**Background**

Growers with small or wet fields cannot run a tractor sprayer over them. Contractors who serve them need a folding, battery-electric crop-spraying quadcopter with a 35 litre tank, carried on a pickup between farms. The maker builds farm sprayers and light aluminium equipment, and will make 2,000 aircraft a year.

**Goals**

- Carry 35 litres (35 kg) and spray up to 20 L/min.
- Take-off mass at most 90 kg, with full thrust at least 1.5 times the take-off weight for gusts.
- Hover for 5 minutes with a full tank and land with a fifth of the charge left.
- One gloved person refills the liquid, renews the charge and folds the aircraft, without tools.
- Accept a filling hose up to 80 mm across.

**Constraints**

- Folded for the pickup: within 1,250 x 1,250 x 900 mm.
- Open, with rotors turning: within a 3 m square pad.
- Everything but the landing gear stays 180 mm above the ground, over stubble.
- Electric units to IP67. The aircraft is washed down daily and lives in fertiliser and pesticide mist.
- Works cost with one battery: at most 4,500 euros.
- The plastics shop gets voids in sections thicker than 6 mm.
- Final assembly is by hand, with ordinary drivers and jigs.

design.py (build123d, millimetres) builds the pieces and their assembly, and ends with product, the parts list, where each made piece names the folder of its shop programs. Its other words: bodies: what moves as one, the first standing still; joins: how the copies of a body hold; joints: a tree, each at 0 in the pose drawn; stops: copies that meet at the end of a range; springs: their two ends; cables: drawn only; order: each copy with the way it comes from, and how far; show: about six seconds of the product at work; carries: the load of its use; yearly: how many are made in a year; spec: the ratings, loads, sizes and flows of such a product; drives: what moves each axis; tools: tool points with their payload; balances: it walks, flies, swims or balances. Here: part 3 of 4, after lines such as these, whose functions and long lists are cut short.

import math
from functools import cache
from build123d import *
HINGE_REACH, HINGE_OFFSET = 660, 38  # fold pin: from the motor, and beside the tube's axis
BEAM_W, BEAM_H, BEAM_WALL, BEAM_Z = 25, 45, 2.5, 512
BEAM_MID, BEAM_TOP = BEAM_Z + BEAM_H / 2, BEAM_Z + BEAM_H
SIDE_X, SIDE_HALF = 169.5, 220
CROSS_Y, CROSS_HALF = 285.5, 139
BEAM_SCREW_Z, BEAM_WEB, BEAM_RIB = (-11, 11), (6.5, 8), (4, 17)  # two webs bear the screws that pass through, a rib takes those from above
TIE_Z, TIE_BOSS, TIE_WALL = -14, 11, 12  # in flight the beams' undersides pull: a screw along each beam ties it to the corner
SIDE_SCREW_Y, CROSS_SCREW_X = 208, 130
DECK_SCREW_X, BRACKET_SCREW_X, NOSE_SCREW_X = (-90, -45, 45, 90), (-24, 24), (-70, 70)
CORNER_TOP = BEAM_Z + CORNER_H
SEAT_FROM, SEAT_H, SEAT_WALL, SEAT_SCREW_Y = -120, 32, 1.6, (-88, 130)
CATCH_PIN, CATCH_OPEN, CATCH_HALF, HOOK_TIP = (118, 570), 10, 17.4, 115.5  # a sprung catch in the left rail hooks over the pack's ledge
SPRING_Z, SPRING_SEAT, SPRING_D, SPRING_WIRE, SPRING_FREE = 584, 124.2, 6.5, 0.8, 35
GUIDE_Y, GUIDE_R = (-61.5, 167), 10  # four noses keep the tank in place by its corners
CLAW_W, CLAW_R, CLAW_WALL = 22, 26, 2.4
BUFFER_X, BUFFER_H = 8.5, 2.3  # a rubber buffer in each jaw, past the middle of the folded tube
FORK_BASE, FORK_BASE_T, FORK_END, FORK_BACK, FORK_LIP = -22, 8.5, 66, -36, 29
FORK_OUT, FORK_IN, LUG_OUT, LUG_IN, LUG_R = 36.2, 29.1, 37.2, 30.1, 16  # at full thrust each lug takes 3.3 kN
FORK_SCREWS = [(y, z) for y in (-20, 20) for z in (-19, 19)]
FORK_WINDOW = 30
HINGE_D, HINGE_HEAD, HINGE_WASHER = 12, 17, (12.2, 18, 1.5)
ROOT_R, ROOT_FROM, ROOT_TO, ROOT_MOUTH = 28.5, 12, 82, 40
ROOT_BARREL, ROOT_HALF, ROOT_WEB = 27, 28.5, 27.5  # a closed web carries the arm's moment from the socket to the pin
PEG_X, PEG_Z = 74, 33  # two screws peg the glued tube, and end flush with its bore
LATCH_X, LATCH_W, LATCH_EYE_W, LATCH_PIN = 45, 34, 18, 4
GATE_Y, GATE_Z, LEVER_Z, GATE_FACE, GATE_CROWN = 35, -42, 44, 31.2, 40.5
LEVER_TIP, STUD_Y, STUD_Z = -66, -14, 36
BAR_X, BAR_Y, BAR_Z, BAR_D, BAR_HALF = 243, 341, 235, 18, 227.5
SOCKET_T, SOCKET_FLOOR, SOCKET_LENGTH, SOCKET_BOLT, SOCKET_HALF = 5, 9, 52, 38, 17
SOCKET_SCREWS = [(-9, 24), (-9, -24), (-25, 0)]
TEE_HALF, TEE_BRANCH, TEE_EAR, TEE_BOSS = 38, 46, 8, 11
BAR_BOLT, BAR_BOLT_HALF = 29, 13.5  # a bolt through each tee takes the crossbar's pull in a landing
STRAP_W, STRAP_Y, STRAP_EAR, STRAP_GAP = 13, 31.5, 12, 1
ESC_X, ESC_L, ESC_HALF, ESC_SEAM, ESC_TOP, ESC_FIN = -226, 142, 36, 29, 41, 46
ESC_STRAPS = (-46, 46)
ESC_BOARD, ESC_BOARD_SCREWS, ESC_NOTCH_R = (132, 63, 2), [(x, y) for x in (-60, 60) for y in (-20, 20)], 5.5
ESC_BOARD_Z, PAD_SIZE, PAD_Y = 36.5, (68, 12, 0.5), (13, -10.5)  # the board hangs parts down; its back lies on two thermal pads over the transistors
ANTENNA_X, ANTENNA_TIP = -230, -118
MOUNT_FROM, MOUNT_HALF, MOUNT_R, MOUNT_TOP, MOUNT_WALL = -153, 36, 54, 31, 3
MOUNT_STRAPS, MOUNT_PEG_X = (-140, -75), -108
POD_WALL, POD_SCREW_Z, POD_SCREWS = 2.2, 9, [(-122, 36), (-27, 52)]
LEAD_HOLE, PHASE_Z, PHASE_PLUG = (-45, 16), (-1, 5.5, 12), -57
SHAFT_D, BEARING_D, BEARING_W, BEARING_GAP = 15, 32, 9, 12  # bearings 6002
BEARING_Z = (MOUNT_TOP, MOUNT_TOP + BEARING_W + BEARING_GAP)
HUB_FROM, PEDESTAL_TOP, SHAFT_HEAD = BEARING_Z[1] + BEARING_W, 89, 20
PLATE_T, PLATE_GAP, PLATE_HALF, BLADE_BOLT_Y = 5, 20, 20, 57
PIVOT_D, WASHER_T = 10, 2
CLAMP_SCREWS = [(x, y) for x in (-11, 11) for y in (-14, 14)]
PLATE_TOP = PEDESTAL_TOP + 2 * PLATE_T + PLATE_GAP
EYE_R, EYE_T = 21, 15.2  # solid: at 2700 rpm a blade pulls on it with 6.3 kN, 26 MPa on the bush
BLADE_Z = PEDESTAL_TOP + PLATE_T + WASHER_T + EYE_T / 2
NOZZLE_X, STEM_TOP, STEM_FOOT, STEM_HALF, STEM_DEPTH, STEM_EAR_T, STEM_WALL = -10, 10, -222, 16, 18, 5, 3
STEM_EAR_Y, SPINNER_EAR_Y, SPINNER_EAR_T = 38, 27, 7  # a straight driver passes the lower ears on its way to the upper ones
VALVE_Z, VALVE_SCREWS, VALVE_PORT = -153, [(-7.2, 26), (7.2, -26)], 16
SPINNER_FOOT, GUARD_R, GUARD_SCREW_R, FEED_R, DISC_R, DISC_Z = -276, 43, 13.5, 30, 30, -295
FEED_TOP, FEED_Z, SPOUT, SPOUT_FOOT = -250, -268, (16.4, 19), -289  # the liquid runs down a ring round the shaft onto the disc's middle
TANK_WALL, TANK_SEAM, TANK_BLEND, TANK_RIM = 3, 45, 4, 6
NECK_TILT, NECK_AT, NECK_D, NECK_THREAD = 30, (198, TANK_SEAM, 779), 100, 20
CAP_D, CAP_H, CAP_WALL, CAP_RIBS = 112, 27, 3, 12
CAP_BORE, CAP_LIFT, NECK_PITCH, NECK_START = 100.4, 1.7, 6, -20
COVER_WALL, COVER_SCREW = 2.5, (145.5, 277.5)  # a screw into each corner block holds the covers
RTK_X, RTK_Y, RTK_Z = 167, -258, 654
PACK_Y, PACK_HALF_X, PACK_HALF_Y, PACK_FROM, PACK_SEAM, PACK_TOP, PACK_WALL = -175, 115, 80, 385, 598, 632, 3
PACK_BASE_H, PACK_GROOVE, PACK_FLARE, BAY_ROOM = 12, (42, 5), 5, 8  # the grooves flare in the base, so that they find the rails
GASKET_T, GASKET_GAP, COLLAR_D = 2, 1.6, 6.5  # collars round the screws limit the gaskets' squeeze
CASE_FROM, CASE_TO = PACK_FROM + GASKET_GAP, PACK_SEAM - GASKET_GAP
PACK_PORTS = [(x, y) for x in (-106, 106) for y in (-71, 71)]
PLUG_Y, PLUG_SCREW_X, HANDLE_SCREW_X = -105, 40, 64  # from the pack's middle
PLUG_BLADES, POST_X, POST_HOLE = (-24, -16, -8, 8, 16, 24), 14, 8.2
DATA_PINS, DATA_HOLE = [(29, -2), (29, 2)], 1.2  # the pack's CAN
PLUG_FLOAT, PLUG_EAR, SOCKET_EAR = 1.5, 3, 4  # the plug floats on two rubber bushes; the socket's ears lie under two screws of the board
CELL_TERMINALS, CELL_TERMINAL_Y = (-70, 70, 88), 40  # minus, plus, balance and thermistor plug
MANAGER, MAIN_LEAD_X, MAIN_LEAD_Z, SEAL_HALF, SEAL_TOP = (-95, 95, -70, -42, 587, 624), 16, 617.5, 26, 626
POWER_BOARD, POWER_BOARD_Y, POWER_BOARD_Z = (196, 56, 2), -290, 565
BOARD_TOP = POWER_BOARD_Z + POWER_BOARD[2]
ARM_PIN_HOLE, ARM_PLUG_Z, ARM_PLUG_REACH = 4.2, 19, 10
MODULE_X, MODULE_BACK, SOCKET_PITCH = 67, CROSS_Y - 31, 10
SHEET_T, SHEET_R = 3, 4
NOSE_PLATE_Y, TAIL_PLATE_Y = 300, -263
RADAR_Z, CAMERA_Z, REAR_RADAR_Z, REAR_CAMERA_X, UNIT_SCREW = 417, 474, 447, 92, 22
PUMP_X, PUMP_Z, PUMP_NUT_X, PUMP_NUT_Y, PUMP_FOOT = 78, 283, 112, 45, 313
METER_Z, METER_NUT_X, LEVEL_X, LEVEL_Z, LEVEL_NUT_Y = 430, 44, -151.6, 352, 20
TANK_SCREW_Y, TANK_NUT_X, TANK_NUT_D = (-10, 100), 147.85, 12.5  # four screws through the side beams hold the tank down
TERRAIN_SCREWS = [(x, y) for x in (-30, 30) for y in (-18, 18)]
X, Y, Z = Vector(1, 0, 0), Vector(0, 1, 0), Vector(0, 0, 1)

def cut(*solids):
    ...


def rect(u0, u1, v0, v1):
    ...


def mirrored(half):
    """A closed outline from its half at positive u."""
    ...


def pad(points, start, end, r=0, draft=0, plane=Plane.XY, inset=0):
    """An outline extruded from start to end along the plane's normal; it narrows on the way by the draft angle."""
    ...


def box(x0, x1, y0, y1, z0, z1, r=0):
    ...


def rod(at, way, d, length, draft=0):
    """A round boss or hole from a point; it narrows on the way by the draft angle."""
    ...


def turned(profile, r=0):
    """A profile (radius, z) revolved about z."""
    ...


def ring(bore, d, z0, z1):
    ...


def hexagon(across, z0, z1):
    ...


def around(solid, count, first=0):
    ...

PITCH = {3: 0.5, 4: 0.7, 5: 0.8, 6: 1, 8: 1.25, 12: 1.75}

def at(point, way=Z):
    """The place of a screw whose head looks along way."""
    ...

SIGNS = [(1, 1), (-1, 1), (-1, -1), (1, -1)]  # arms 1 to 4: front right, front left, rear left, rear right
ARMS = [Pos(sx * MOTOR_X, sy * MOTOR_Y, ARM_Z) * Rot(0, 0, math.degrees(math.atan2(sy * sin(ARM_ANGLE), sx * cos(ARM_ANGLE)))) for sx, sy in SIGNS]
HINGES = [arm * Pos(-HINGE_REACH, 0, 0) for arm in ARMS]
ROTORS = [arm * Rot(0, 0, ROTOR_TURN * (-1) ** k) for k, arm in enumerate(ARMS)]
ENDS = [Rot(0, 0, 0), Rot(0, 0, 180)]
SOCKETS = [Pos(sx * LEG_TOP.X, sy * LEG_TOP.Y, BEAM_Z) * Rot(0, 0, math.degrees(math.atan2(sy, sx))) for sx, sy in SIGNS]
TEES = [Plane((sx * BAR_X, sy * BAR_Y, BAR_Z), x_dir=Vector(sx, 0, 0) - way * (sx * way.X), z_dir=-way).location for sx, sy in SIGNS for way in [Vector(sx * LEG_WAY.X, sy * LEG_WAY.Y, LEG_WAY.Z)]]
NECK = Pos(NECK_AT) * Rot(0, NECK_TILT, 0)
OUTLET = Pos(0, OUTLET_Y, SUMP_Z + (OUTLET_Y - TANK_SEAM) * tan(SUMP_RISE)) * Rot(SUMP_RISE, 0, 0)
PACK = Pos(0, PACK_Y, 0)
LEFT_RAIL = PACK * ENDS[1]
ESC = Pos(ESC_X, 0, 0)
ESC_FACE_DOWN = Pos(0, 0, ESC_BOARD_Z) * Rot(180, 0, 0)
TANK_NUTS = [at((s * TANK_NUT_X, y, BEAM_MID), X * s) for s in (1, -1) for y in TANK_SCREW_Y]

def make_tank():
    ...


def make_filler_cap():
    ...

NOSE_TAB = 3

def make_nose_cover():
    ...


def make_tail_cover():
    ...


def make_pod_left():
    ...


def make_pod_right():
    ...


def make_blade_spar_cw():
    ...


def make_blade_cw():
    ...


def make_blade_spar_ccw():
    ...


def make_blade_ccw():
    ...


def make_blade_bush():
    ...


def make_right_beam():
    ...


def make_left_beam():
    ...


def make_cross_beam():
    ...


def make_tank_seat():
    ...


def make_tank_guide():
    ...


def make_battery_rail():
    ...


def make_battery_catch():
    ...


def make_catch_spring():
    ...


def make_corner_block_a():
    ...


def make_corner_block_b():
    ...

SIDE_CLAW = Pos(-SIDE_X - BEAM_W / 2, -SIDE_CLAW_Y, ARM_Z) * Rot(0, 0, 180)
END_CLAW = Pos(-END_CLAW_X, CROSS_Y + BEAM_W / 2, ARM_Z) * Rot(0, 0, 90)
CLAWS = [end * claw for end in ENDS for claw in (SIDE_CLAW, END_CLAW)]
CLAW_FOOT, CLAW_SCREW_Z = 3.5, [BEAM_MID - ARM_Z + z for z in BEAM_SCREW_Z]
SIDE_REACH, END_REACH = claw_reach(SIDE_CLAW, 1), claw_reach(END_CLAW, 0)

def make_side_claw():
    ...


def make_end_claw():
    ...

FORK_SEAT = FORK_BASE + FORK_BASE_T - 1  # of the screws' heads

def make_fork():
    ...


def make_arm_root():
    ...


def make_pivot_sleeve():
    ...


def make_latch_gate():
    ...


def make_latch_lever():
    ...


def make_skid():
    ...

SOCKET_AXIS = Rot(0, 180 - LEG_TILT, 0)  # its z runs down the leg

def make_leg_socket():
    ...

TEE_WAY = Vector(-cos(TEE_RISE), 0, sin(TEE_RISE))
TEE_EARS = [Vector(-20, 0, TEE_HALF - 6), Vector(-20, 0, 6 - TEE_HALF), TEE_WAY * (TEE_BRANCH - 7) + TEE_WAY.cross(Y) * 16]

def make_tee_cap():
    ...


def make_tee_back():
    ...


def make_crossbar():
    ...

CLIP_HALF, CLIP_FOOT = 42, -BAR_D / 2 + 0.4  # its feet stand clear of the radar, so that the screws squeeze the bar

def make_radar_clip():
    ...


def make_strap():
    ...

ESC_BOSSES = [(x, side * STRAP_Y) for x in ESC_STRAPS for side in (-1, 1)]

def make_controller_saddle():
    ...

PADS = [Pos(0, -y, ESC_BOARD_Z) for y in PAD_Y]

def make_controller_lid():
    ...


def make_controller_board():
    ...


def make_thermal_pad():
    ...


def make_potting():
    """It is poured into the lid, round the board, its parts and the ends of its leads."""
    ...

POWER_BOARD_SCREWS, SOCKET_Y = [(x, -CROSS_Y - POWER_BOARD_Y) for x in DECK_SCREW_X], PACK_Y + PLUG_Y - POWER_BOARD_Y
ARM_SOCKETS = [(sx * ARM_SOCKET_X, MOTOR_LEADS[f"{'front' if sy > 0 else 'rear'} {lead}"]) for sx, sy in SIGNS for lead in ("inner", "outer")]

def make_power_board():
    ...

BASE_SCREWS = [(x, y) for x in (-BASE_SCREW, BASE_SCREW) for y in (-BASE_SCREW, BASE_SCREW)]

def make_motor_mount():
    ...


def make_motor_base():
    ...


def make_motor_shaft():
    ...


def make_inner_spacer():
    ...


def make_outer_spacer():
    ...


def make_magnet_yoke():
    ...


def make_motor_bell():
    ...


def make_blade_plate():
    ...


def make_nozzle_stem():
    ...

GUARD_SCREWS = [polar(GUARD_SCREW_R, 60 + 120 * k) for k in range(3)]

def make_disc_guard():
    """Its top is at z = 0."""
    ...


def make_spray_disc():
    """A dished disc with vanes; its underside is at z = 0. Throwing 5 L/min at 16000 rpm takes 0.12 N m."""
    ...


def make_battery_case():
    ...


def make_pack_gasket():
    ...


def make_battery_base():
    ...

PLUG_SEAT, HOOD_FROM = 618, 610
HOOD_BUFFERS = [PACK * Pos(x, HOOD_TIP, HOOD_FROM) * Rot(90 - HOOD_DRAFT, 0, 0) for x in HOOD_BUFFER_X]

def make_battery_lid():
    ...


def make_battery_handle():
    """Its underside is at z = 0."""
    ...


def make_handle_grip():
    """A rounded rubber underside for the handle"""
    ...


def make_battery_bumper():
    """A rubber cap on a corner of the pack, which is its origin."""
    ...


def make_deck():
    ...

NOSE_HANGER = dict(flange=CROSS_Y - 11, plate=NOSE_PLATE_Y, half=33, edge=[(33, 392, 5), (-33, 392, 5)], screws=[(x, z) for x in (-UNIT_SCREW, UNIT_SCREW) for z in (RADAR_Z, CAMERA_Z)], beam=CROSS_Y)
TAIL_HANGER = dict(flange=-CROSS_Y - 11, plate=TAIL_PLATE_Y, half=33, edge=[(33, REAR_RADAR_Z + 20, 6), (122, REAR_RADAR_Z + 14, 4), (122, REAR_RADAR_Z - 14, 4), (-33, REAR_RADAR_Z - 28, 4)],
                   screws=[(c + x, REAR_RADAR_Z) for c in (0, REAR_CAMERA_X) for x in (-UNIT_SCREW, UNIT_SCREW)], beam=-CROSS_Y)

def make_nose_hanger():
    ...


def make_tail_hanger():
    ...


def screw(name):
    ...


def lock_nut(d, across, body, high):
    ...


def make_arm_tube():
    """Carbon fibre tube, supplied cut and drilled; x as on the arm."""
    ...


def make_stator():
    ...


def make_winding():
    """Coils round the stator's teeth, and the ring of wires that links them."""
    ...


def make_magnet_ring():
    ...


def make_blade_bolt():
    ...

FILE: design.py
def make_ball_stud():
    with BuildPart() as stud:
        add([rod((0, 0, -6), Z, 4, 6), hexagon(7, 0, 2), turned([(0, 2), (2.5, 2), (2.5, 10.2), (3.1, 11), (3.1, 12), (1.5, 13.5), (0, 13.5)])])
    return stud.part


def make_gate_screw():
    """It takes up the latch's play; its pad is at z = 0."""
    with BuildPart() as thrust:
        add(turned([(0, 0), (3, 0), (3, 2), (3.4, 2), (4, 2.6), (4, 12), (0, 12)]))
        cut(hexagon(4, 8, 13))
    return thrust.part


def make_cable_grommet():
    r = FORK_WINDOW / 2
    with BuildPart() as bush:
        add(turned([(r - 3, 0), (r - 0.3, 0), (r + 0.2, 1), (r + 0.2, FORK_BASE_T - 0.1), (r + 2, FORK_BASE_T - 0.1), (r + 2, FORK_BASE_T + 1), (r - 2, FORK_BASE_T + 1), (r - 3, FORK_BASE_T)]))
    return bush.part


def make_grommet():
    with BuildPart() as grommet:
        add(turned([(2.5, -1), (5.6, -1), (6.1, 0), (5.5, 0), (5.65, 4.5), (7, 4.5), (7, 5.5), (3.2, 5.5), (2.5, 4.6)]))
    return grommet.part


def make_claw_buffer():
    """Its dome stands on z = 0, and its barb lies behind the jaw."""
    with BuildPart() as buffer:
        add(turned([(0, -7), (1.8, -7), (2.9, -4.6), (2.9, -4.1), (2.5, -4.1), (2.5, 0), (4.5, 0), (4.3, 1), (2, BUFFER_H), (0, BUFFER_H)]))
    return buffer.part


SPINNER_TOP = STEM_FOOT


def make_spinner_motor():
    """The hose's barb leads into a chamber round the shaft, under the motor's seal, which opens downward through the spout."""
    bore, spout = (d / 2 for d in SPOUT)
    with BuildPart() as case:
        add(turned([(bore, SPOUT_FOOT), (spout, SPOUT_FOOT), (spout, SPINNER_FOOT), (18, SPINNER_FOOT, 1), (18, -252), (22.5, -252), (22.5, -248), (21, -248), (21, SPINNER_TOP), (0, SPINNER_TOP), (0, -232), (4.05, -232),
                    (4.05, FEED_Z + 3), (bore, FEED_Z + 3)]))
        add(box(-7, 7, -SPINNER_EAR_Y - 5, SPINNER_EAR_Y + 5, SPINNER_TOP - SPINNER_EAR_T, SPINNER_TOP, 6))
        add([box(14, FEED_R + 5, -5, 5, SPINNER_FOOT + 0.5, FEED_Z + 4, 4.5), barb((FEED_R, 0, FEED_Z + 4), Z, length=FEED_TOP - FEED_Z - 4)])
        cut(rod((FEED_R, 0, FEED_TOP), -Z, 4, FEED_TOP - FEED_Z + 2), rod((FEED_R, 0, FEED_Z), -X, 4.5, FEED_R - 6))
        cut(*[rod((0, side * SPINNER_EAR_Y, SPINNER_TOP), -Z, 3.4, SPINNER_EAR_T) for side in (-1, 1)], *[rod((x, y, SPINNER_FOOT), Z, 3, 7) for x, y in GUARD_SCREWS])
    return case.part


def make_spinner_shaft():
    with BuildPart() as shaft:
        add(rod((0, 0, DISC_Z + 3), Z, 8, -232.05 - DISC_Z - 3))
        cut(box(3, 5, -5, 5, DISC_Z, DISC_Z + 12), rod((0, 0, DISC_Z + 3), Z, 3, 9))
    return shaft.part


def barb(at_point, way, d=8, length=14):
    return Plane(Vector(at_point), z_dir=Vector(way)) * turned([(0, -1), (d / 2, -1), (d / 2, 4), (d / 2 - 1, 4), (d / 2 - 1, length - 6), (d / 2 - 0.4, length - 6), (d / 2 - 1.2, length), (0, length)])


def make_valve():
    """Its back is at x = 0."""
    with BuildPart() as valve:
        add([pad(rect(-12, 12, -30, 30), 0, 4, 4, 0, Plane.YZ), box(0, 29, -14, 14, -20, 20, 3)])
        add([barb((VALVE_PORT, 0, side * 20), Z * side) for side in (-1, 1)])
        cut(*[rod((0, y, z), X, 3.2, 4) for y, z in VALVE_SCREWS], rod((VALVE_PORT, 0, -40), Z, 4, 80))
    return valve.part


def make_rod_antenna():
    with BuildPart() as antenna:
        add(turned([(0, -22), (4, -22), (4, -25), (6, -25), (6, -36), (4.5, -38), (4.5, -70), (3, ANTENNA_TIP, 2), (0, ANTENNA_TIP)]))
    return antenna.part


def make_rtk_antenna():
    with BuildPart() as antenna:
        add(turned([(0, -10), (6, -10), (6, 0), (15.5, 0), (15.5, 6), (12.5, 9), (12, 49, 4), (0, 49)]))
    return antenna.part


def unit(half, depth, high, r):
    """A sealed housing in front of y = 0, with two M3 holes in its back."""
    return pad(rect(-high / 2, high / 2, -half, half), 0, depth, r, 0, Plane.ZX) - [rod((x, 0, 0), Y, 3, 7) for x in (-UNIT_SCREW, UNIT_SCREW)]


def make_front_radar():
    with BuildPart() as radar:
        add([unit(45, 20, 62, 5), pad(rect(-28, 28, -42, 42), 20, 26, 5, 15, Plane.ZX), *[box(x - 4, x + 4, 2, 18, -35, -30) for x in (-30, 30)]])
    return radar.part


def make_front_camera():
    with BuildPart() as camera:
        add([unit(35, 20, 34, 6), box(-33, 33, 0, 14, 17, 31), *[box(-34, 34, 13, 17, z, z + 2.5) for z in (21, 27)]])
        add([rod((x, 20, 0), Y, d, 4, 12) for x, d in ((-21, 13), (0, 17), (21, 13))])
        cut(*[rod((x, 24, 0), -Y, d, 1.5, 30) for x, d in ((-21, 8), (0, 11), (21, 8))])
    return camera.part


def make_rear_radar():
    with BuildPart() as radar:
        add([unit(56, 14, 58, 4), pad(rect(-27, 27, -52, 52), 14, 19, 3, 15, Plane.ZX)])
    return radar.part


def make_rear_camera():
    with BuildPart() as camera:
        add([unit(34, 18, 30, 5), *[rod((x, 18, 0), Y, d, 4, 12) for x, d in ((-20, 12), (0, 16), (20, 12))]])
        cut(*[rod((x, 22, 0), -Y, d, 1.5, 30) for x, d in ((-20, 7), (0, 10), (20, 7))])
    return camera.part


def make_terrain_radar():
    with BuildPart() as radar:
        add([box(-43, 43, -48, 30, -16, 0, 6), pad(rect(-41, 41, -46, 28), -16, -22, 6, 20)])
        cut(*[rod((x, y, 0), -Z, 4, 8) for x, y in TERRAIN_SCREWS])
    return radar.part


def module(length, width, high, sockets):
    """A sealed electronic module with keyed sockets at its back."""
    return box(-length / 2, length / 2, -width / 2, width / 2, 0, high, 4) + [rod((x, -width / 2 + 1, high / 2), -Y, 8, 5) for x in sockets]


def make_flight_controller():
    with BuildPart() as controller:
        add([module(92, 54, 22, [SOCKET_PITCH * k for k in range(-4, 5)]), *[box(x - 1, x + 1, -23, 23, 22, 27) for x in range(-40, 41, 8)]])
    return controller.part


def make_radio():
    with BuildPart() as radio:
        add(module(32, 54, 20, (-10, 0, 10)))
    return radio.part


def make_power_module():
    with BuildPart() as converter:
        add([module(32, 54, 20, (-10, 0, 10)), *[box(x - 1, x + 1, -23, 23, 20, 24) for x in (-10, 0, 10)]])
    return converter.part


@cache
def make_right_pump():
    """Motor, can, volute and inlet strainer; origin on the shaft."""
    top = PUMP_FOOT - PUMP_Z
    with BuildPart() as pump:
        add([rod((0, -80, 0), Y, 46, 54), rod((0, -84, 0), Y, 38, 4), rod((0, -26, 0), Y, 50, 10), pad(rect(-22, 22, -22, 22), -16, 60, 5, 0, Plane.ZX), rod((0, 60, 0), Y, 38, 24), box(-12, 14, -52, 52, 20, top)])
        add([box(0, 41, y - 7, y + 7, top - 3, top, 6) for y in (-PUMP_NUT_Y, PUMP_NUT_Y)])
        add([rod((22, 20, 0), X, 18, 14), barb((36, 20, 0), X, 12), box(20, 39, -8, 8, -18, -2, 3), barb((32, -8, -10), -Y, 12)])  # inlet and outlet
        cut(rod((0, -70, 0), Y, 30.2, 44), rod((0, -26, 0), Y, 8.2, 18), rod((0, -8, 0), Y, 38, 16), rod((0, 8, 0), Y, 30, 70))
        cut(rod((0, 20, 0), X, 7, 54), rod((10, 0, -10), X, 7, 25), rod((32, 3, -10), -Y, 7, 30), *[rod((PUMP_NUT_X - PUMP_X, y, top), -Z, 4.5, 3) for y in (-PUMP_NUT_Y, PUMP_NUT_Y)])
    return pump.part


def make_left_pump():
    with BuildPart() as pump:
        add(make_right_pump())
        mirror(about=Plane.YZ, mode=Mode.REPLACE)
    return pump.part


def make_impeller():
    with BuildPart() as impeller:
        add([rod((0, 0, -69.95), Z, 30, 43.9), rod((0, 0, -27), Z, 8.1, 33), rod((0, 0, -7), Z, 36, 2), *around(box(2, 17.5, -1, 1, -5, 6), 6)])
    return impeller.part


def well_nut(size, d, flange, length):
    """A sealed blind nut; its flange lies on z = 0, and it swells behind the wall."""
    r, inside = d / 2, -TANK_WALL - 0.5
    with BuildPart() as nut:
        add(turned([(size / 2, 1), (flange / 2, 1), (flange / 2, 0), (r, 0), (r, inside), (r + 0.35, inside - 0.2), (r + 0.35, inside - 1.5), (r - 0.3, -length), (0, -length), (0, 2 - length), (size / 2, 2 - length)]))
    return nut.part


def make_well_nut():
    return well_nut(4, 8, 12, 12)


def make_tank_nut():
    return well_nut(6, TANK_NUT_D, 17, 15)


def make_tank_outlet():
    """Bulkhead fitting with a strainer above, a filter bowl and a tee below; z = 0 is the tank's underside."""
    with BuildPart() as outlet:
        add([turned([(0, 26), (9, 26), (11, 22), (11, 0), (20, 0), (20, -22, 6), (7, -22), (7, -40), (0, -40)]), rod((-18, 0, -41), X, 16, 36), barb((18, 0, -41), X, 12), barb((-18, 0, -41), -X, 12)])
        cut(rod((0, 0, 26), -Z, 12, 67), rod((-40, 0, -41), X, 8, 80), rod((-12, 0, 7), X, 8, 24))
    return outlet.part


def make_breather():
    """Its barb lies under the cap's top, at z = 0."""
    with BuildPart() as valve:
        add(turned([(0, -5), (3.5, -5), (5.3, -0.6), (5.3, -0.1), (5, -0.1), (5, CAP_WALL + 5), (7, CAP_WALL + 5), (7, CAP_WALL + 7), (0, CAP_WALL + 7)]))
    return valve.part


def make_flow_meter():
    """Two channels, each with two push-in couplings for the arms' hoses; its back is at y = 0."""
    with BuildPart() as meter:
        add([pad(rect(-36, 36, -26, 26), 0, 19, 4, 0, Plane.XZ), pad(rect(-51, 51, -7, 7), 0, 3, 5, 0, Plane.XZ)])
        add([*[barb((x, -10, -26), -Z, 12) for x in (-22, 22)], *[rod((x, -10, 26), Z, 13, 12) for x in (-28, -14, 14, 28)]])
        cut(*[rod((side * METER_NUT_X, 0, 0), -Y, 4.5, 3) for side in (-1, 1)])
    return meter.part


def make_level_sensor():
    with BuildPart() as sensor:
        add([pad(rect(-LEVEL_NUT_Y - 6, LEVEL_NUT_Y + 6, -22, 22), 0, 1.5, 4, 0, Plane.YZ), pad(rect(-14, 14, -20, 20), 0, 3.5, 3, 0, Plane.YZ), pad(rect(-26, 26, 14, 28), 0, 3.8, 3, 0, Plane.YZ)])
        cut(*[rod((0, side * LEVEL_NUT_Y, 0), X, 4.5, 4) for side in (-1, 1)])
    return sensor.part


def make_cell_stack():
    with BuildPart() as cells:
        add([box(-100, 100, 10.6 * k - 74.2, 10.6 * k - 64, 0, 196, 2) for k in range(14)] + [box(-96, 96, -72, 72, 2, 202)])
        add([box(x - 7, x + 7, CELL_TERMINAL_Y, CELL_TERMINAL_Y + 12, 200, 215, 1) for x in CELL_TERMINALS])
    return cells.part

def make_lead_seal():
    """Its grooves take the edges of the slot in the lid's wall."""
    out, wall = -PACK_HALF_Y, 2.5
    with BuildPart() as seal:
        add(pad(mirrored([(SEAL_HALF + 2.5, out - 2), (SEAL_HALF + 2.5, out), (SEAL_HALF, out), (SEAL_HALF, out + wall + 0.5), (SEAL_HALF + 2.5, out + wall + 0.5), (SEAL_HALF + 2.5, out + wall + 2.5)]), PACK_SEAM, SEAL_TOP + 0.8))  # squeezed by the lid
        cut(*[rod((x, out - 2, MAIN_LEAD_Z), Y, d, 8) for x, d in ((-MAIN_LEAD_X, 12), (0, 4), (MAIN_LEAD_X, 12))])
    return seal.part


def make_cell_sleeve():
    with BuildPart() as sleeve:
        add(box(-100.4, 100.4, -74.6, 74.4, 0, 196, 2.4))
        cut(box(-100, 100, -74.2, 74, 0, 196, 2))
    return sleeve.part


def make_battery_plug():
    with BuildPart() as plug:
        add([box(-47, 47, -8, 8, -PLUG_FLOAT - PLUG_EAR, -PLUG_FLOAT, 6), box(-32, 32, -11, 11, -18, 6, 3), *[box(x - 1, x + 1, -7, 7, -32, -18) for x in PLUG_BLADES], *[rod((x, y, -18), -Z, 1.6, 10) for x, y in DATA_PINS]])
        cut(*[rod((side * PLUG_SCREW_X, 0, 0), -Z, 7, 6) for side in (-1, 1)])
    return plug.part


def make_plug_bush():
    low = -PLUG_FLOAT - PLUG_EAR
    with BuildPart() as bush:
        add(turned([(1.5, 0), (4.5, 0), (4.5, -PLUG_FLOAT), (3.5, -PLUG_FLOAT), (3.5, low), (4.2, low), (4.2, low - PLUG_FLOAT), (1.5, low - PLUG_FLOAT)]))
    return bush.part


def make_battery_socket():
    high, ear_y = PLUG_SEAT - 19 - BOARD_TOP, POWER_BOARD_SCREWS[0][1] - SOCKET_Y
    with BuildPart() as socket:
        add([box(-32, 32, -11, 11, 0, high, 3), box(-50, 50, ear_y - 5, ear_y + 5, 0, SOCKET_EAR, 4.5)])
        add([*[rod((x, 0, 1), -Z, POST_HOLE - 0.2, 5) for x in (-POST_X, POST_X)], *[rod((x, y, 1), -Z, DATA_HOLE - 0.2, 4.5) for x, y in DATA_PINS]])
        cut(*[box(x - 1.05, x + 1.05, -7.2, 7.2, high - 15, high) for x in PLUG_BLADES], *[pad(rect(x - 2.5, x + 2.5, -8.7, 8.7), high, high - 3, 0, 26) for x in PLUG_BLADES])
        cut(*[box(x - 1.05, x + 1.05, 0, 12, high - 15, high - 13) for x in PLUG_BLADES])  # drains
        cut(*[rod((x, y, high), -Z, 1.7, 11) for x, y in DATA_PINS], *[rod((x, ear_y, 0), Z, 4.4, SOCKET_EAR) for x in DECK_SCREW_X[1:3]])
    return socket.part


def keyed_spigot(d, z0, z1):
    return rod((0, 0, z0), Z, d, z1 - z0) + box(0, d / 2 + 0.7, -0.8, 0.8, z0, z1)


def make_arm_socket():
    with BuildPart() as socket:
        add([rod((0, 0, 0), Z, 10.4, 13), rod((0, 0, 0), -Z, ARM_PIN_HOLE - 0.2, 3.5)])
        cut(keyed_spigot(7, 3, 13))
    return socket.part


def make_arm_plug():
    """Its lead leaves along x. It is small enough to pass the corner blocks and the tank seats."""
    with BuildPart() as plug:
        add([keyed_spigot(7, 3.5, 13), rod((0, 0, 13), Z, 10.4, ARM_PLUG_Z - 8), rod((0, 0, ARM_PLUG_Z), X, 8, ARM_PLUG_REACH)])
    return plug.part


def make_phase_socket():
    under = MOUNT_TOP - MOUNT_WALL
    with BuildPart() as socket:
        add([rod((0, 0, under), -Z, 22, 12), rod((0, 0, under), Z, LEAD_HOLE[1] - 0.2, MOUNT_WALL - 0.5)])
        cut(keyed_spigot(17, under - 12, under - 2))
    return socket.part


def make_phase_plug():
    top = MOUNT_TOP - MOUNT_WALL - 12
    with BuildPart() as plug:
        add([keyed_spigot(17, top, top + 9.5), rod((0, 0, top), -Z, 22, 3), box(PHASE_PLUG - LEAD_HOLE[0], 9, -6, 6, PHASE_Z[0] - 4, top, 2)])
    return plug.part


# ---- Fasteners: name, catalogue size, places
FIXINGS = {
    "Beam screw": ("ISO7380 M5x35", [end * p for end in ENDS for s in (-1, 1) for z in BEAM_SCREW_Z[1:] for p in (at((SIDE_X + BEAM_W / 2, s * SIDE_SCREW_Y, BEAM_MID + z), X), at((s * CROSS_SCREW_X, CROSS_Y + BEAM_W / 2, BEAM_MID + z), Y))]),
    "Tie screw": ("ISO4762 M6x30", [end * p for end in ENDS for s in (-1, 1) for p in (at((SIDE_X, s * (SIDE_HALF + TIE_WALL), BEAM_MID + TIE_Z), Y * s), at((s * (CROSS_HALF + TIE_WALL), CROSS_Y, BEAM_MID + TIE_Z), X * s))]),
    "Rail screw": ("ISO7380 M5x30", [at((s * (SIDE_X + BEAM_W / 2), y, BEAM_MID + z), X * s) for s in (1, -1) for y in (PACK_Y, *GUIDE_Y) for z in BEAM_SCREW_Z]),
    "Seat screw": ("ISO7380 M4x6", [at((s * SIDE_X, y, BEAM_TOP + SEAT_WALL)) for s in (1, -1) for y in SEAT_SCREW_Y]),
    "Claw screw": ("ISO7380 M4x35", [claw * at((-BEAM_W, 0, z), -X) for claw in CLAWS for z in CLAW_SCREW_Z]),
    "Fork screw": ("ISO4762 M6x16", [hinge * at((FORK_SEAT, y, z), X) for hinge in HINGES for y, z in FORK_SCREWS]),
    "Pivot screw": ("ISO7380 M8x12", [hinge * at((0, HINGE_OFFSET, -LUG_OUT), -Z) for hinge in HINGES]),
    "Peg screw": ("ISO7380 M5x10", [hinge * at((PEG_X, 0, s * PEG_Z), Z * s) for hinge in HINGES for s in (1, -1)]),
    "Socket screw": ("ISO4762 M5x12", [socket * at((x, y, -SOCKET_T), -Z) for socket in SOCKETS for x, y in SOCKET_SCREWS]),
    "Leg bolt": ("ISO4762 M4x40", [socket * SOCKET_AXIS * at((0, SOCKET_HALF, SOCKET_BOLT), Y) for socket in SOCKETS]),
    "Tee screw": ("TAPPING 4.2x19", [tee * at(ear + Y * TEE_EAR, Y) for tee in TEES for ear in TEE_EARS]),
    "Bar bolt": ("ISO7380 M4x35", [tee * at(TEE_WAY * BAR_BOLT + Y * BAR_BOLT_HALF, Y) for tee in TEES]),
    "Clip screw": ("ISO7380 M4x10", [at((x, BAR_Y + y, BAR_Z + CLIP_FOOT + 3)) for x, y in TERRAIN_SCREWS]),
    "Controller screw": ("ISO4762 M4x50", [arm * at((ESC_X + x, y, -STRAP_EAR), -Z) for arm in ARMS for x, y in ESC_BOSSES]),
    "Board screw": ("ISO7380 M3x6", [arm * ESC * at((x, y, ESC_BOARD_Z - ESC_BOARD[2]), -Z) for arm in ARMS for x, y in ESC_BOARD_SCREWS]),
    "Mount screw": ("ISO4762 M4x25", [arm * at((x, s * STRAP_Y, -STRAP_EAR), -Z) for arm in ARMS for x in MOUNT_STRAPS for s in (-1, 1)]),
    "Motor screw": ("ISO4762 M5x12", [arm * at((x, y, MOUNT_TOP - MOUNT_WALL), -Z) for arm in ARMS for x, y in BASE_SCREWS]),
    "Shaft screw": ("ISO4762 M6x14", [arm * at((0, 0, MOUNT_TOP - 1.6), -Z) for arm in ARMS]),
    "Clamp screw": ("ISO7380 M5x40", [rotor * at((x, y, PLATE_TOP)) for rotor in ROTORS for x, y in CLAMP_SCREWS]),
    "Pod screw": ("ISO7380 M3x8", [arm * at((x, s * (y + 2), POD_SCREW_Z), Y * s) for arm in ARMS for x, y in POD_SCREWS for s in (-1, 1)]),
    "Stem screw": ("ISO4762 M4x14", [arm * at((NOZZLE_X, s * STEM_EAR_Y, STEM_TOP - STEM_EAR_T), -Z) for arm in ARMS for s in (-1, 1)]),
    "Spinner screw": ("ISO4762 M3x16", [arm * at((NOZZLE_X, s * SPINNER_EAR_Y, STEM_FOOT - SPINNER_EAR_T), -Z) for arm in ARMS for s in (-1, 1)]),
    "Valve screw": ("TAPPING 2.9x13", [arm * at((NOZZLE_X + STEM_DEPTH + 4, y, VALVE_Z + z), X) for arm in ARMS for y, z in VALVE_SCREWS]),
    "Guard screw": ("ISO7380 M3x8", [arm * at((NOZZLE_X + x, y, SPINNER_FOOT - 3), -Z) for arm in ARMS for x, y in GUARD_SCREWS]),
    "Disc screw": ("ISO7380 M3x10", [arm * at((NOZZLE_X, 0, DISC_Z), -Z) for arm in ARMS]),
    "Deck screw": ("ISO7380 M4x8", [at((x, CROSS_Y, BEAM_TOP + SHEET_T)) for x in DECK_SCREW_X]),
    "Power board screw": ("ISO7380 M4x14", [at((x, -CROSS_Y, BOARD_TOP)) for x in DECK_SCREW_X[::3]]),
    "Ear screw": ("ISO7380 M4x20", [at((x, -CROSS_Y, BOARD_TOP + SOCKET_EAR)) for x in DECK_SCREW_X[1:3]]),
    "Hanger screw": ("ISO7380 M4x8", [at((x, s * CROSS_Y, BEAM_Z - SHEET_T), -Z) for s in (1, -1) for x in BRACKET_SCREW_X]),
    "Sensor screw": ("ISO7380 M3x8", [*[at((x, NOSE_PLATE_Y, z), -Y) for x, z in NOSE_HANGER["screws"]], *[at((x, TAIL_PLATE_Y + SHEET_T, z), Y) for x, z in TAIL_HANGER["screws"]]]),
    "Nose screw": ("ISO7380 M4x8", [at((x, CROSS_Y, BEAM_Z - NOSE_TAB), -Z) for x in NOSE_SCREW_X]),
    "Cover screw": ("ISO4762 M5x10", [at((s * COVER_SCREW[0], end * COVER_SCREW[1], CORNER_TOP + t)) for end, t in ((1, NOSE_TAB), (-1, COVER_WALL)) for s in (1, -1)]),
    "Pump screw": ("ISO4762 M4x12", [at((s * PUMP_NUT_X, TANK_SEAM + t * PUMP_NUT_Y, PUMP_FOOT - 3), -Z) for s in (1, -1) for t in (-1, 1)]),
    "Tank screw": ("ISO7380 M6x45", [at((s * (SIDE_X + BEAM_W / 2), y, BEAM_MID), X * s) for s in (1, -1) for y in TANK_SCREW_Y]),
    "Meter screw": ("ISO7380 M4x12", [at((s * METER_NUT_X, -74, METER_Z), -Y) for s in (1, -1)]),
    "Level screw": ("ISO7380 M4x10", [at((LEVEL_X - 2.5, TANK_SEAM + s * LEVEL_NUT_Y, LEVEL_Z), -X) for s in (1, -1)]),
    "Pack screw": ("ISO4762 M4x12", [PACK * at((x, y, z), way) for z, way in ((PACK_FROM - 2.5, -Z), (PACK_SEAM + 2.5, Z)) for x, y in PACK_PORTS]),
    "Handle screw": ("TAPPING 4.2x13", [PACK * at((s * HANDLE_SCREW_X, 0, PACK_TOP - 2.5), -Z) for s in (1, -1)]),
    "Plug screw": ("TAPPING 2.9x13", [PACK * at((s * PLUG_SCREW_X, PLUG_Y, PLUG_SEAT - PLUG_EAR - 2 * PLUG_FLOAT), -Z) for s in (1, -1)]),
    "Catch screw": ("ISO7380 M4x30", [LEFT_RAIL * at((SIDE_X - BEAM_W / 2, 0, SPRING_Z), X)]),  # it guides the catch's spring, and its tip is the catch's open stop
}


def fixings(name):
    size, places = FIXINGS[name]
    return [place * screw(size) for place in places]


def copies(piece, places):
    return [place * piece for place in places]


def on_arms(piece, *places, arms=ARMS):
    return [arm * place * piece for arm in arms for place in places or [Location()]]


NOZZLE = Pos(NOZZLE_X, 0, 0)
LATCH = Pos(LATCH_X, 0, 0)
BLADES = [Rot(0, 0, turn) * Pos(0, BLADE_BOLT_Y, 0) for turn in (0, 180)]
BUMPERS = [Plane((sx * PACK_HALF_X, PACK_Y + sy * PACK_HALF_Y, z), x_dir=X * sx if sx * sy * up > 0 else Y * sy, z_dir=Z * up).location for z, up in ((PACK_FROM - PACK_BASE_H, -1), (PACK_TOP, 1)) for sx, sy in SIGNS]
DECK_TOP = BEAM_TOP + SHEET_T
ARM_PLUGS = [Pos(x, POWER_BOARD_Y + y, BOARD_TOP) * ENDS[x < 0] for x, y in ARM_SOCKETS]

if __name__ == "__main__":
    nylon_washer = ring(10.5, 20, 0, WASHER_T)
    nut_m4 = lock_nut(4, 7, 3.2, 5)
    assembly = Compound(children=[
        Pos(SIDE_X, 0, BEAM_MID) * Rot(0, 0, 90) * make_right_beam(),  # Right beam-1
        Pos(-SIDE_X, 0, BEAM_MID) * Rot(0, 0, 90) * make_left_beam(),  # Left beam-1
        *copies(make_cross_beam(), [end * Pos(0, CROSS_Y, BEAM_MID) for end in ENDS]),  # Cross beam
        *copies(make_corner_block_a(), ENDS),  # Corner block A
        *copies(make_corner_block_b(), ENDS),  # Corner block B
        *copies(make_tank_seat(), [Pos(s * SIDE_X, 0, BEAM_TOP + SEAT_H / 2) * Rot(0, 0, 90) for s in (1, -1)]),  # Tank seat
        *copies(make_battery_rail(), [PACK * end for end in ENDS]),  # Battery rail
        LEFT_RAIL * make_battery_catch(),  # Battery catch-1
        LEFT_RAIL * at((CATCH_PIN[0], -20, CATCH_PIN[1]), Y) * rod((0, 0, 0), Z, LATCH_PIN, 40),  # Catch pin-1
        LEFT_RAIL * at((SPRING_SEAT, 0, SPRING_Z), X) * make_catch_spring(),  # Catch spring-1
        *copies(make_tank_guide(), [Pos(s * (SIDE_X - BEAM_W / 2), y, 0) * Rot(0, 0, 90 + 90 * s) for s in (1, -1) for y in GUIDE_Y]),  # Tank guide
        *copies(make_side_claw(), [end * SIDE_CLAW for end in ENDS]),  # Side claw
        *copies(make_end_claw(), [end * END_CLAW for end in ENDS]),  # End claw
        *copies(hexagon(7, 0, 3.2) - rod((0, 0, 0), Z, 4, 4), [claw * Plane((CLAW_FOOT, 0, z), x_dir=Y, z_dir=X).location for claw in CLAWS for z in CLAW_SCREW_Z]),  # Claw nut
        *copies(make_claw_buffer(), [claw * at((reach + BUFFER_X, 0, s * CLAW_R), Z * -s) for claw, reach in zip(CLAWS, (SIDE_REACH, END_REACH) * 2) for s in (1, -1)]),  # Claw buffer
        *copies(make_skid(), ENDS),  # Skid
        *copies(make_leg_socket(), SOCKETS),  # Leg socket
        *copies(make_tee_cap(), TEES),  # Tee cap
        *copies(make_tee_back(), TEES),  # Tee back
        *copies(make_crossbar(), [end * Pos(0, BAR_Y, BAR_Z) for end in ENDS]),  # Crossbar
        *copies(nut_m4, [socket * SOCKET_AXIS * at((0, -SOCKET_HALF, SOCKET_BOLT), -Y) for socket in SOCKETS]),  # Leg nut
        *copies(nut_m4, [tee * at(TEE_WAY * BAR_BOLT - Y * BAR_BOLT_HALF, -Y) for tee in TEES]),  # Bar nut
        Pos(0, BAR_Y, BAR_Z) * make_radar_clip(),  # Radar clip-1
        Pos(0, BAR_Y, BAR_Z - BAR_D / 2) * make_terrain_radar(),  # Terrain radar-1
        *copies(make_fork(), HINGES),  # Fork
        *copies(make_arm_root(), HINGES),  # Arm root
        *on_arms(make_pivot_sleeve(), Pos(0, HINGE_OFFSET, LUG_OUT), arms=HINGES),  # Pivot sleeve
        *on_arms(ring(*HINGE_WASHER[:2], 0, HINGE_WASHER[2]), *[at((0, HINGE_OFFSET, s * (ROOT_HALF + 0.05)), Z * s) for s in (-1, 1)], arms=HINGES),  # Pivot washer
        *on_arms(make_cable_grommet(), at((FORK_BASE, 0, 0), X), arms=HINGES),  # Cable grommet
        *on_arms(make_latch_gate(), LATCH, arms=HINGES),  # Latch gate
        *on_arms(make_latch_lever(), LATCH, arms=HINGES),  # Latch lever
        *on_arms(rod((0, 0, 0), Z, LATCH_PIN, 32), *[at((LATCH_X - 16, GATE_Y, z), X) for z in (GATE_Z, LEVER_Z)], arms=HINGES),  # Latch pin
        *on_arms(make_gate_screw(), at((LATCH_X, ROOT_R - 0.02, 0), Y), arms=HINGES),  # Gate screw
        *on_arms(make_ball_stud(), Pos(LATCH_X, STUD_Y, STUD_Z), arms=HINGES),  # Ball stud
        *on_arms(make_grommet(), Pos(LATCH_X, STUD_Y, LEVER_Z - 2.5), arms=HINGES),  # Lever grommet
        *on_arms(make_arm_tube()),  # Arm tube
        *on_arms(make_strap(), *[Pos(x, 0, 0) for x in (ESC_X + ESC_STRAPS[0], ESC_X + ESC_STRAPS[1], *MOUNT_STRAPS)]),  # Strap
        *on_arms(make_controller_saddle(), ESC),  # Controller saddle
        *on_arms(make_controller_lid(), ESC),  # Controller lid
        *on_arms(make_controller_board(), ESC * ESC_FACE_DOWN),  # Controller board
        *on_arms(make_thermal_pad(), *[ESC * place for place in PADS]),  # Thermal pad
        *on_arms(make_potting(), ESC),  # Potting
        *on_arms(make_phase_socket(), Pos(LEAD_HOLE[0], 0, 0)),  # Phase socket
        *on_arms(make_phase_plug(), Pos(LEAD_HOLE[0], 0, 0)),  # Phase plug
        *on_arms(make_rod_antenna(), Pos(ANTENNA_X, 0, 0), arms=ARMS[:2]),  # Rod antenna
        *on_arms(make_motor_mount()),  # Motor mount
        *on_arms(make_pod_left()),  # Pod left
        *on_arms(make_pod_right()),  # Pod right
        *on_arms(make_motor_base()),  # Motor base
        *on_arms(make_stator()),  # Stator
        *on_arms(make_winding()),  # Winding
        *on_arms(ring(21, BEARING_D, 0, BEARING_W), *[Pos(0, 0, z) for z in BEARING_Z]),  # Bearing outer
        *on_arms(ring(SHAFT_D, 20.4, 0, BEARING_W), *[Pos(0, 0, z) for z in BEARING_Z]),  # Bearing inner
        *on_arms(make_outer_spacer(), Pos(0, 0, MOUNT_TOP + BEARING_W)),  # Outer spacer
        *on_arms(make_inner_spacer(), Pos(0, 0, MOUNT_TOP + BEARING_W)),  # Inner spacer
        *on_arms(make_motor_shaft()),  # Motor shaft
        *on_arms(ring(6.4, 18, 0, 1.6), Pos(0, 0, MOUNT_TOP - 1.6)),  # Shaft washer
        *on_arms(make_motor_bell(), arms=ROTORS),  # Motor bell
        *on_arms(make_magnet_yoke()),  # Magnet yoke
        *on_arms(make_magnet_ring()),  # Magnet ring
        *on_arms(make_blade_plate(), Pos(0, 0, PEDESTAL_TOP), Pos(0, 0, PLATE_TOP - PLATE_T), arms=ROTORS),  # Blade plate
        *on_arms(ring(5.3, 9, 0, PLATE_GAP), *[Pos(x, y, PEDESTAL_TOP + PLATE_T) for x, y in CLAMP_SCREWS], arms=ROTORS),  # Clamp spacer
        *on_arms(make_blade_ccw(), *[blade * Pos(0, 0, BLADE_Z) for blade in BLADES], arms=ROTORS[::2]),  # Blade CCW
        *on_arms(make_blade_cw(), *[blade * Pos(0, 0, BLADE_Z) for blade in BLADES], arms=ROTORS[1::2]),  # Blade CW
        *on_arms(make_blade_spar_ccw(), *[blade * Pos(0, 0, BLADE_Z) for blade in BLADES], arms=ROTORS[::2]),  # Blade spar CCW
        *on_arms(make_blade_spar_cw(), *[blade * Pos(0, 0, BLADE_Z) for blade in BLADES], arms=ROTORS[1::2]),  # Blade spar CW
        *on_arms(make_blade_bush(), *[blade * Pos(0, 0, BLADE_Z) for blade in BLADES], arms=ROTORS),  # Blade bush
        *on_arms(nylon_washer, *[blade * Pos(0, 0, z) for blade in BLADES for z in (BLADE_Z - EYE_T / 2 - WASHER_T, BLADE_Z + EYE_T / 2)], arms=ROTORS),  # Blade washer
        *on_arms(ring(10.5, 20, 0, 0.5), *[blade * Pos(0, 0, BLADE_Z + EYE_T / 2 + WASHER_T) for blade in BLADES], arms=ROTORS),  # Wave washer
        *on_arms(make_blade_bolt(), *[blade * Pos(0, 0, PLATE_TOP) for blade in BLADES], arms=ROTORS),  # Blade bolt
        *on_arms(lock_nut(8, 13, 6.8, 9.2), *[blade * at((0, 0, PEDESTAL_TOP), -Z) for blade in BLADES], arms=ROTORS),  # Blade nut
        *on_arms(make_nozzle_stem(), NOZZLE),  # Nozzle stem
        *on_arms(make_valve(), NOZZLE * Pos(STEM_DEPTH, 0, VALVE_Z)),  # Valve
        *on_arms(make_spinner_motor(), NOZZLE),  # Spinner motor
        *on_arms(make_spinner_shaft(), NOZZLE),  # Spinner shaft
        *on_arms(lock_nut(3, 5.5, 2.4, 4), *[NOZZLE * Pos(0, s * SPINNER_EAR_Y, STEM_FOOT + 4) for s in (-1, 1)]),  # Spinner nut
        *on_arms(make_disc_guard(), NOZZLE * Pos(0, 0, SPINNER_FOOT)),  # Disc guard
        *on_arms(make_spray_disc(), NOZZLE * Pos(0, 0, DISC_Z)),  # Spray disc
        Location() * make_tank(),  # Tank-1
        NECK * ring(NECK_D - 14, CAP_BORE + 0.6, 0, 2),  # Cap gasket-1
        NECK * Pos(0, 0, CAP_LIFT) * make_filler_cap(),  # Filler cap-1
        NECK * Pos(0, 0, CAP_LIFT) * make_breather(),  # Breather-1
        OUTLET * make_tank_outlet(),  # Tank outlet-1
        *copies(make_well_nut(), [*[at((s * PUMP_NUT_X, TANK_SEAM + t * PUMP_NUT_Y, PUMP_FOOT + 1), -Z) for s in (1, -1) for t in (-1, 1)], *[at((s * METER_NUT_X, -70, METER_Z), -Y) for s in (1, -1)], *[at((LEVEL_X, TANK_SEAM + s * LEVEL_NUT_Y, LEVEL_Z), -X) for s in (1, -1)]]),  # Well nut
        *copies(make_tank_nut(), TANK_NUTS),  # Tank nut
        *copies(ring(6.4, 16, 1, SIDE_X - BEAM_W / 2 - TANK_NUT_X), TANK_NUTS),  # Tank spacer
        Pos(PUMP_X, TANK_SEAM, PUMP_Z) * make_right_pump(),  # Right pump-1
        Pos(-PUMP_X, TANK_SEAM, PUMP_Z) * make_left_pump(),  # Left pump-1
        *copies(make_impeller(), [Pos(s * PUMP_X, TANK_SEAM, PUMP_Z) * Rot(-90, 0, 0) for s in (1, -1)]),  # Impeller
        Pos(0, -71, METER_Z) * make_flow_meter(),  # Flow meter-1
        Pos(LEVEL_X - 1, TANK_SEAM, LEVEL_Z) * Rot(0, 0, 180) * make_level_sensor(),  # Level sensor-1
        Pos(0, 0, BEAM_TOP) * make_deck(),  # Deck-1
        *copies(rod((0, 0, 0), Z, 12, 8), [Pos(x, CROSS_Y + y, DECK_TOP) for x in (-32, 32) for y in (-18, 18)]),  # Damper
        Pos(0, CROSS_Y, DECK_TOP + 8) * make_flight_controller(),  # Flight controller-1
        Pos(MODULE_X, CROSS_Y, DECK_TOP) * make_radio(),  # Radio-1
        Pos(-MODULE_X, CROSS_Y, DECK_TOP) * make_power_module(),  # Power module-1
        Location() * make_nose_hanger(),  # Nose hanger-1
        Pos(0, NOSE_PLATE_Y + SHEET_T, RADAR_Z) * make_front_radar(),  # Front radar-1
        Pos(0, NOSE_PLATE_Y + SHEET_T, CAMERA_Z) * make_front_camera(),  # Front camera-1
        Location() * make_nose_cover(),  # Nose cover-1
        Location() * make_tail_hanger(),  # Tail hanger-1
        Pos(0, TAIL_PLATE_Y, REAR_RADAR_Z) * Rot(0, 0, 180) * make_rear_radar(),  # Rear radar-1
        Pos(REAR_CAMERA_X, TAIL_PLATE_Y, REAR_RADAR_Z) * Rot(0, 0, 180) * make_rear_camera(),  # Rear camera-1
        *copies(ring(4.3, 8, 0, POWER_BOARD_Z - BEAM_TOP), [Pos(x, -CROSS_Y, BEAM_TOP) for x in DECK_SCREW_X]),  # Board spacer
        Pos(0, POWER_BOARD_Y, POWER_BOARD_Z) * make_power_board(),  # Power board-1
        Pos(0, PACK_Y + PLUG_Y, BOARD_TOP) * make_battery_socket(),  # Battery socket-1
        *copies(make_arm_socket(), ARM_PLUGS),  # Arm socket
        *copies(make_arm_plug(), ARM_PLUGS),  # Arm plug
        Location() * make_tail_cover(),  # Tail cover-1
        *copies(make_rtk_antenna(), [Pos(s * RTK_X, RTK_Y, RTK_Z) for s in (1, -1)]),  # Positioning antenna
        *copies(hexagon(16, 0, 4) - rod((0, 0, 0), Z, 12, 4), [at((s * RTK_X, RTK_Y, RTK_Z - COVER_WALL), -Z) for s in (1, -1)]),  # Antenna nut
        PACK * make_battery_case(),  # Battery case-1
        PACK * make_battery_base(),  # Battery base-1
        PACK * make_battery_lid(),  # Battery lid-1
        PACK * Pos(0, 0, PACK_TOP) * make_battery_handle(),  # Battery handle-1
        PACK * Pos(0, 0, PACK_TOP) * make_handle_grip(),  # Handle grip-1
        *copies(make_pack_gasket(), [PACK * Pos(0, 0, z + (GASKET_GAP - GASKET_T) / 2) for z in (PACK_FROM, CASE_TO)]),  # Pack gasket
        PACK * make_lead_seal(),  # Lead seal-1
        *copies(make_plug_bush(), [PACK * Pos(s * PLUG_SCREW_X, PLUG_Y, PLUG_SEAT) for s in (1, -1)]),  # Plug bush
        *copies(make_battery_bumper(), BUMPERS),  # Battery bumper
        *copies(pad(rect(-10, 10, 2, 12), 0, 4, 2, 15), HOOD_BUFFERS),  # Hood buffer
        PACK * Pos(0, 0, PACK_FROM) * make_cell_stack(),  # Cell stack-1
        PACK * Pos(0, 0, PACK_FROM) * make_cell_sleeve(),  # Cell sleeve-1
        PACK * box(*MANAGER, 3),  # Battery manager-1
        PACK * Pos(0, -58, PACK_TOP - 1) * (box(-41, 41, -11, 11, 0, 1.2, 2) + rod((24, 0, 1), Z, 15, 1.2)),  # Charge gauge-1
        PACK * Pos(0, PLUG_Y, PLUG_SEAT) * make_battery_plug(),  # Battery plug-1
        *fixings("Beam screw"),  # Beam screw
        *fixings("Tie screw"),  # Tie screw
        *fixings("Rail screw"),  # Rail screw
        *fixings("Seat screw"),  # Seat screw
        *fixings("Claw screw"),  # Claw screw
        *fixings("Fork screw"),  # Fork screw
        *fixings("Pivot screw"),  # Pivot screw
        *fixings("Peg screw"),  # Peg screw
        *fixings("Socket screw"),  # Socket screw
        *fixings("Leg bolt"),  # Leg bolt
        *fixings("Tee screw"),  # Tee screw
        *fixings("Bar bolt"),  # Bar bolt
        *fixings("Clip screw"),  # Clip screw
        *fixings("Controller screw"),  # Controller screw
        *fixings("Board screw"),  # Board screw
        *fixings("Mount screw"),  # Mount screw
        *fixings("Motor screw"),  # Motor screw
        *fixings("Shaft screw"),  # Shaft screw
        *fixings("Clamp screw"),  # Clamp screw
        *fixings("Pod screw"),  # Pod screw
        *fixings("Stem screw"),  # Stem screw
        *fixings("Spinner screw"),  # Spinner screw
        *fixings("Valve screw"),  # Valve screw
        *fixings("Guard screw"),  # Guard screw
        *fixings("Disc screw"),  # Disc screw
        *fixings("Deck screw"),  # Deck screw
        *fixings("Power board screw"),  # Power board screw
        *fixings("Ear screw"),  # Ear screw
        *fixings("Hanger screw"),  # Hanger screw
        *fixings("Sensor screw"),  # Sensor screw
        *fixings("Nose screw"),  # Nose screw
        *fixings("Cover screw"),  # Cover screw
        *fixings("Pump screw"),  # Pump screw
        *fixings("Tank screw"),  # Tank screw
        *fixings("Meter screw"),  # Meter screw
        *fixings("Level screw"),  # Level screw
        *fixings("Pack screw"),  # Pack screw
        *fixings("Handle screw"),  # Handle screw
        *fixings("Plug screw"),  # Plug screw
        *fixings("Catch screw"),  # Catch screw
    ])


# ---- The product
def made(name, material, finish):
    return {name: {"folder": name.lower().replace(" ", "_"), "material": material, "finish": finish}}


def bought(name, what, finish=None, material=None, grams=None, **more):
    return {name: {key: value for key, value in dict(bought=what, finish=finish, material=material, grams=grams, **more).items() if value}}


def thread(d, start, way, length, male=False):
    return {"male": male, "d": d, "pitch": PITCH[d], "from": list(start), "to": list(Vector(start) + way * length)}


EXTRUDED, DIE_CAST, NYLON = "aluminium 6063-T6", "aluminium A380", "PA6-GF30"
ANODISED, BLACK, CHARCOAL, GREY, PACK_GREY = "#1c1c1e anodised", "#1c1c1e paint", "#252527 plastic", "#a9aaab plastic", "#6b6e72 plastic"
STAINLESS, BLACK_STAINLESS = "stainless steel 316", "#2b2b2d stainless steel"
UNIT_THREADS = [thread(3, (x, 0, 0), Y, 7) for x in (-UNIT_SCREW, UNIT_SCREW)]
MOTOR_KIT, SPINNER = "frameless outrunner motor 116 x 20, 36 slots, 42 poles, 75 rpm/V, 54 V, 110 A continuous, 190 A peak", "sealed brushless nozzle motor with driver, plug socket and centre feed, 54 V 300 W, 16000 rpm"
PUMP = "magnet-drive impeller pump with brushless motor and driver, 54 V 60 W, 9000 rpm, 10 L/min, 1.6 bar"
PIECES = {}
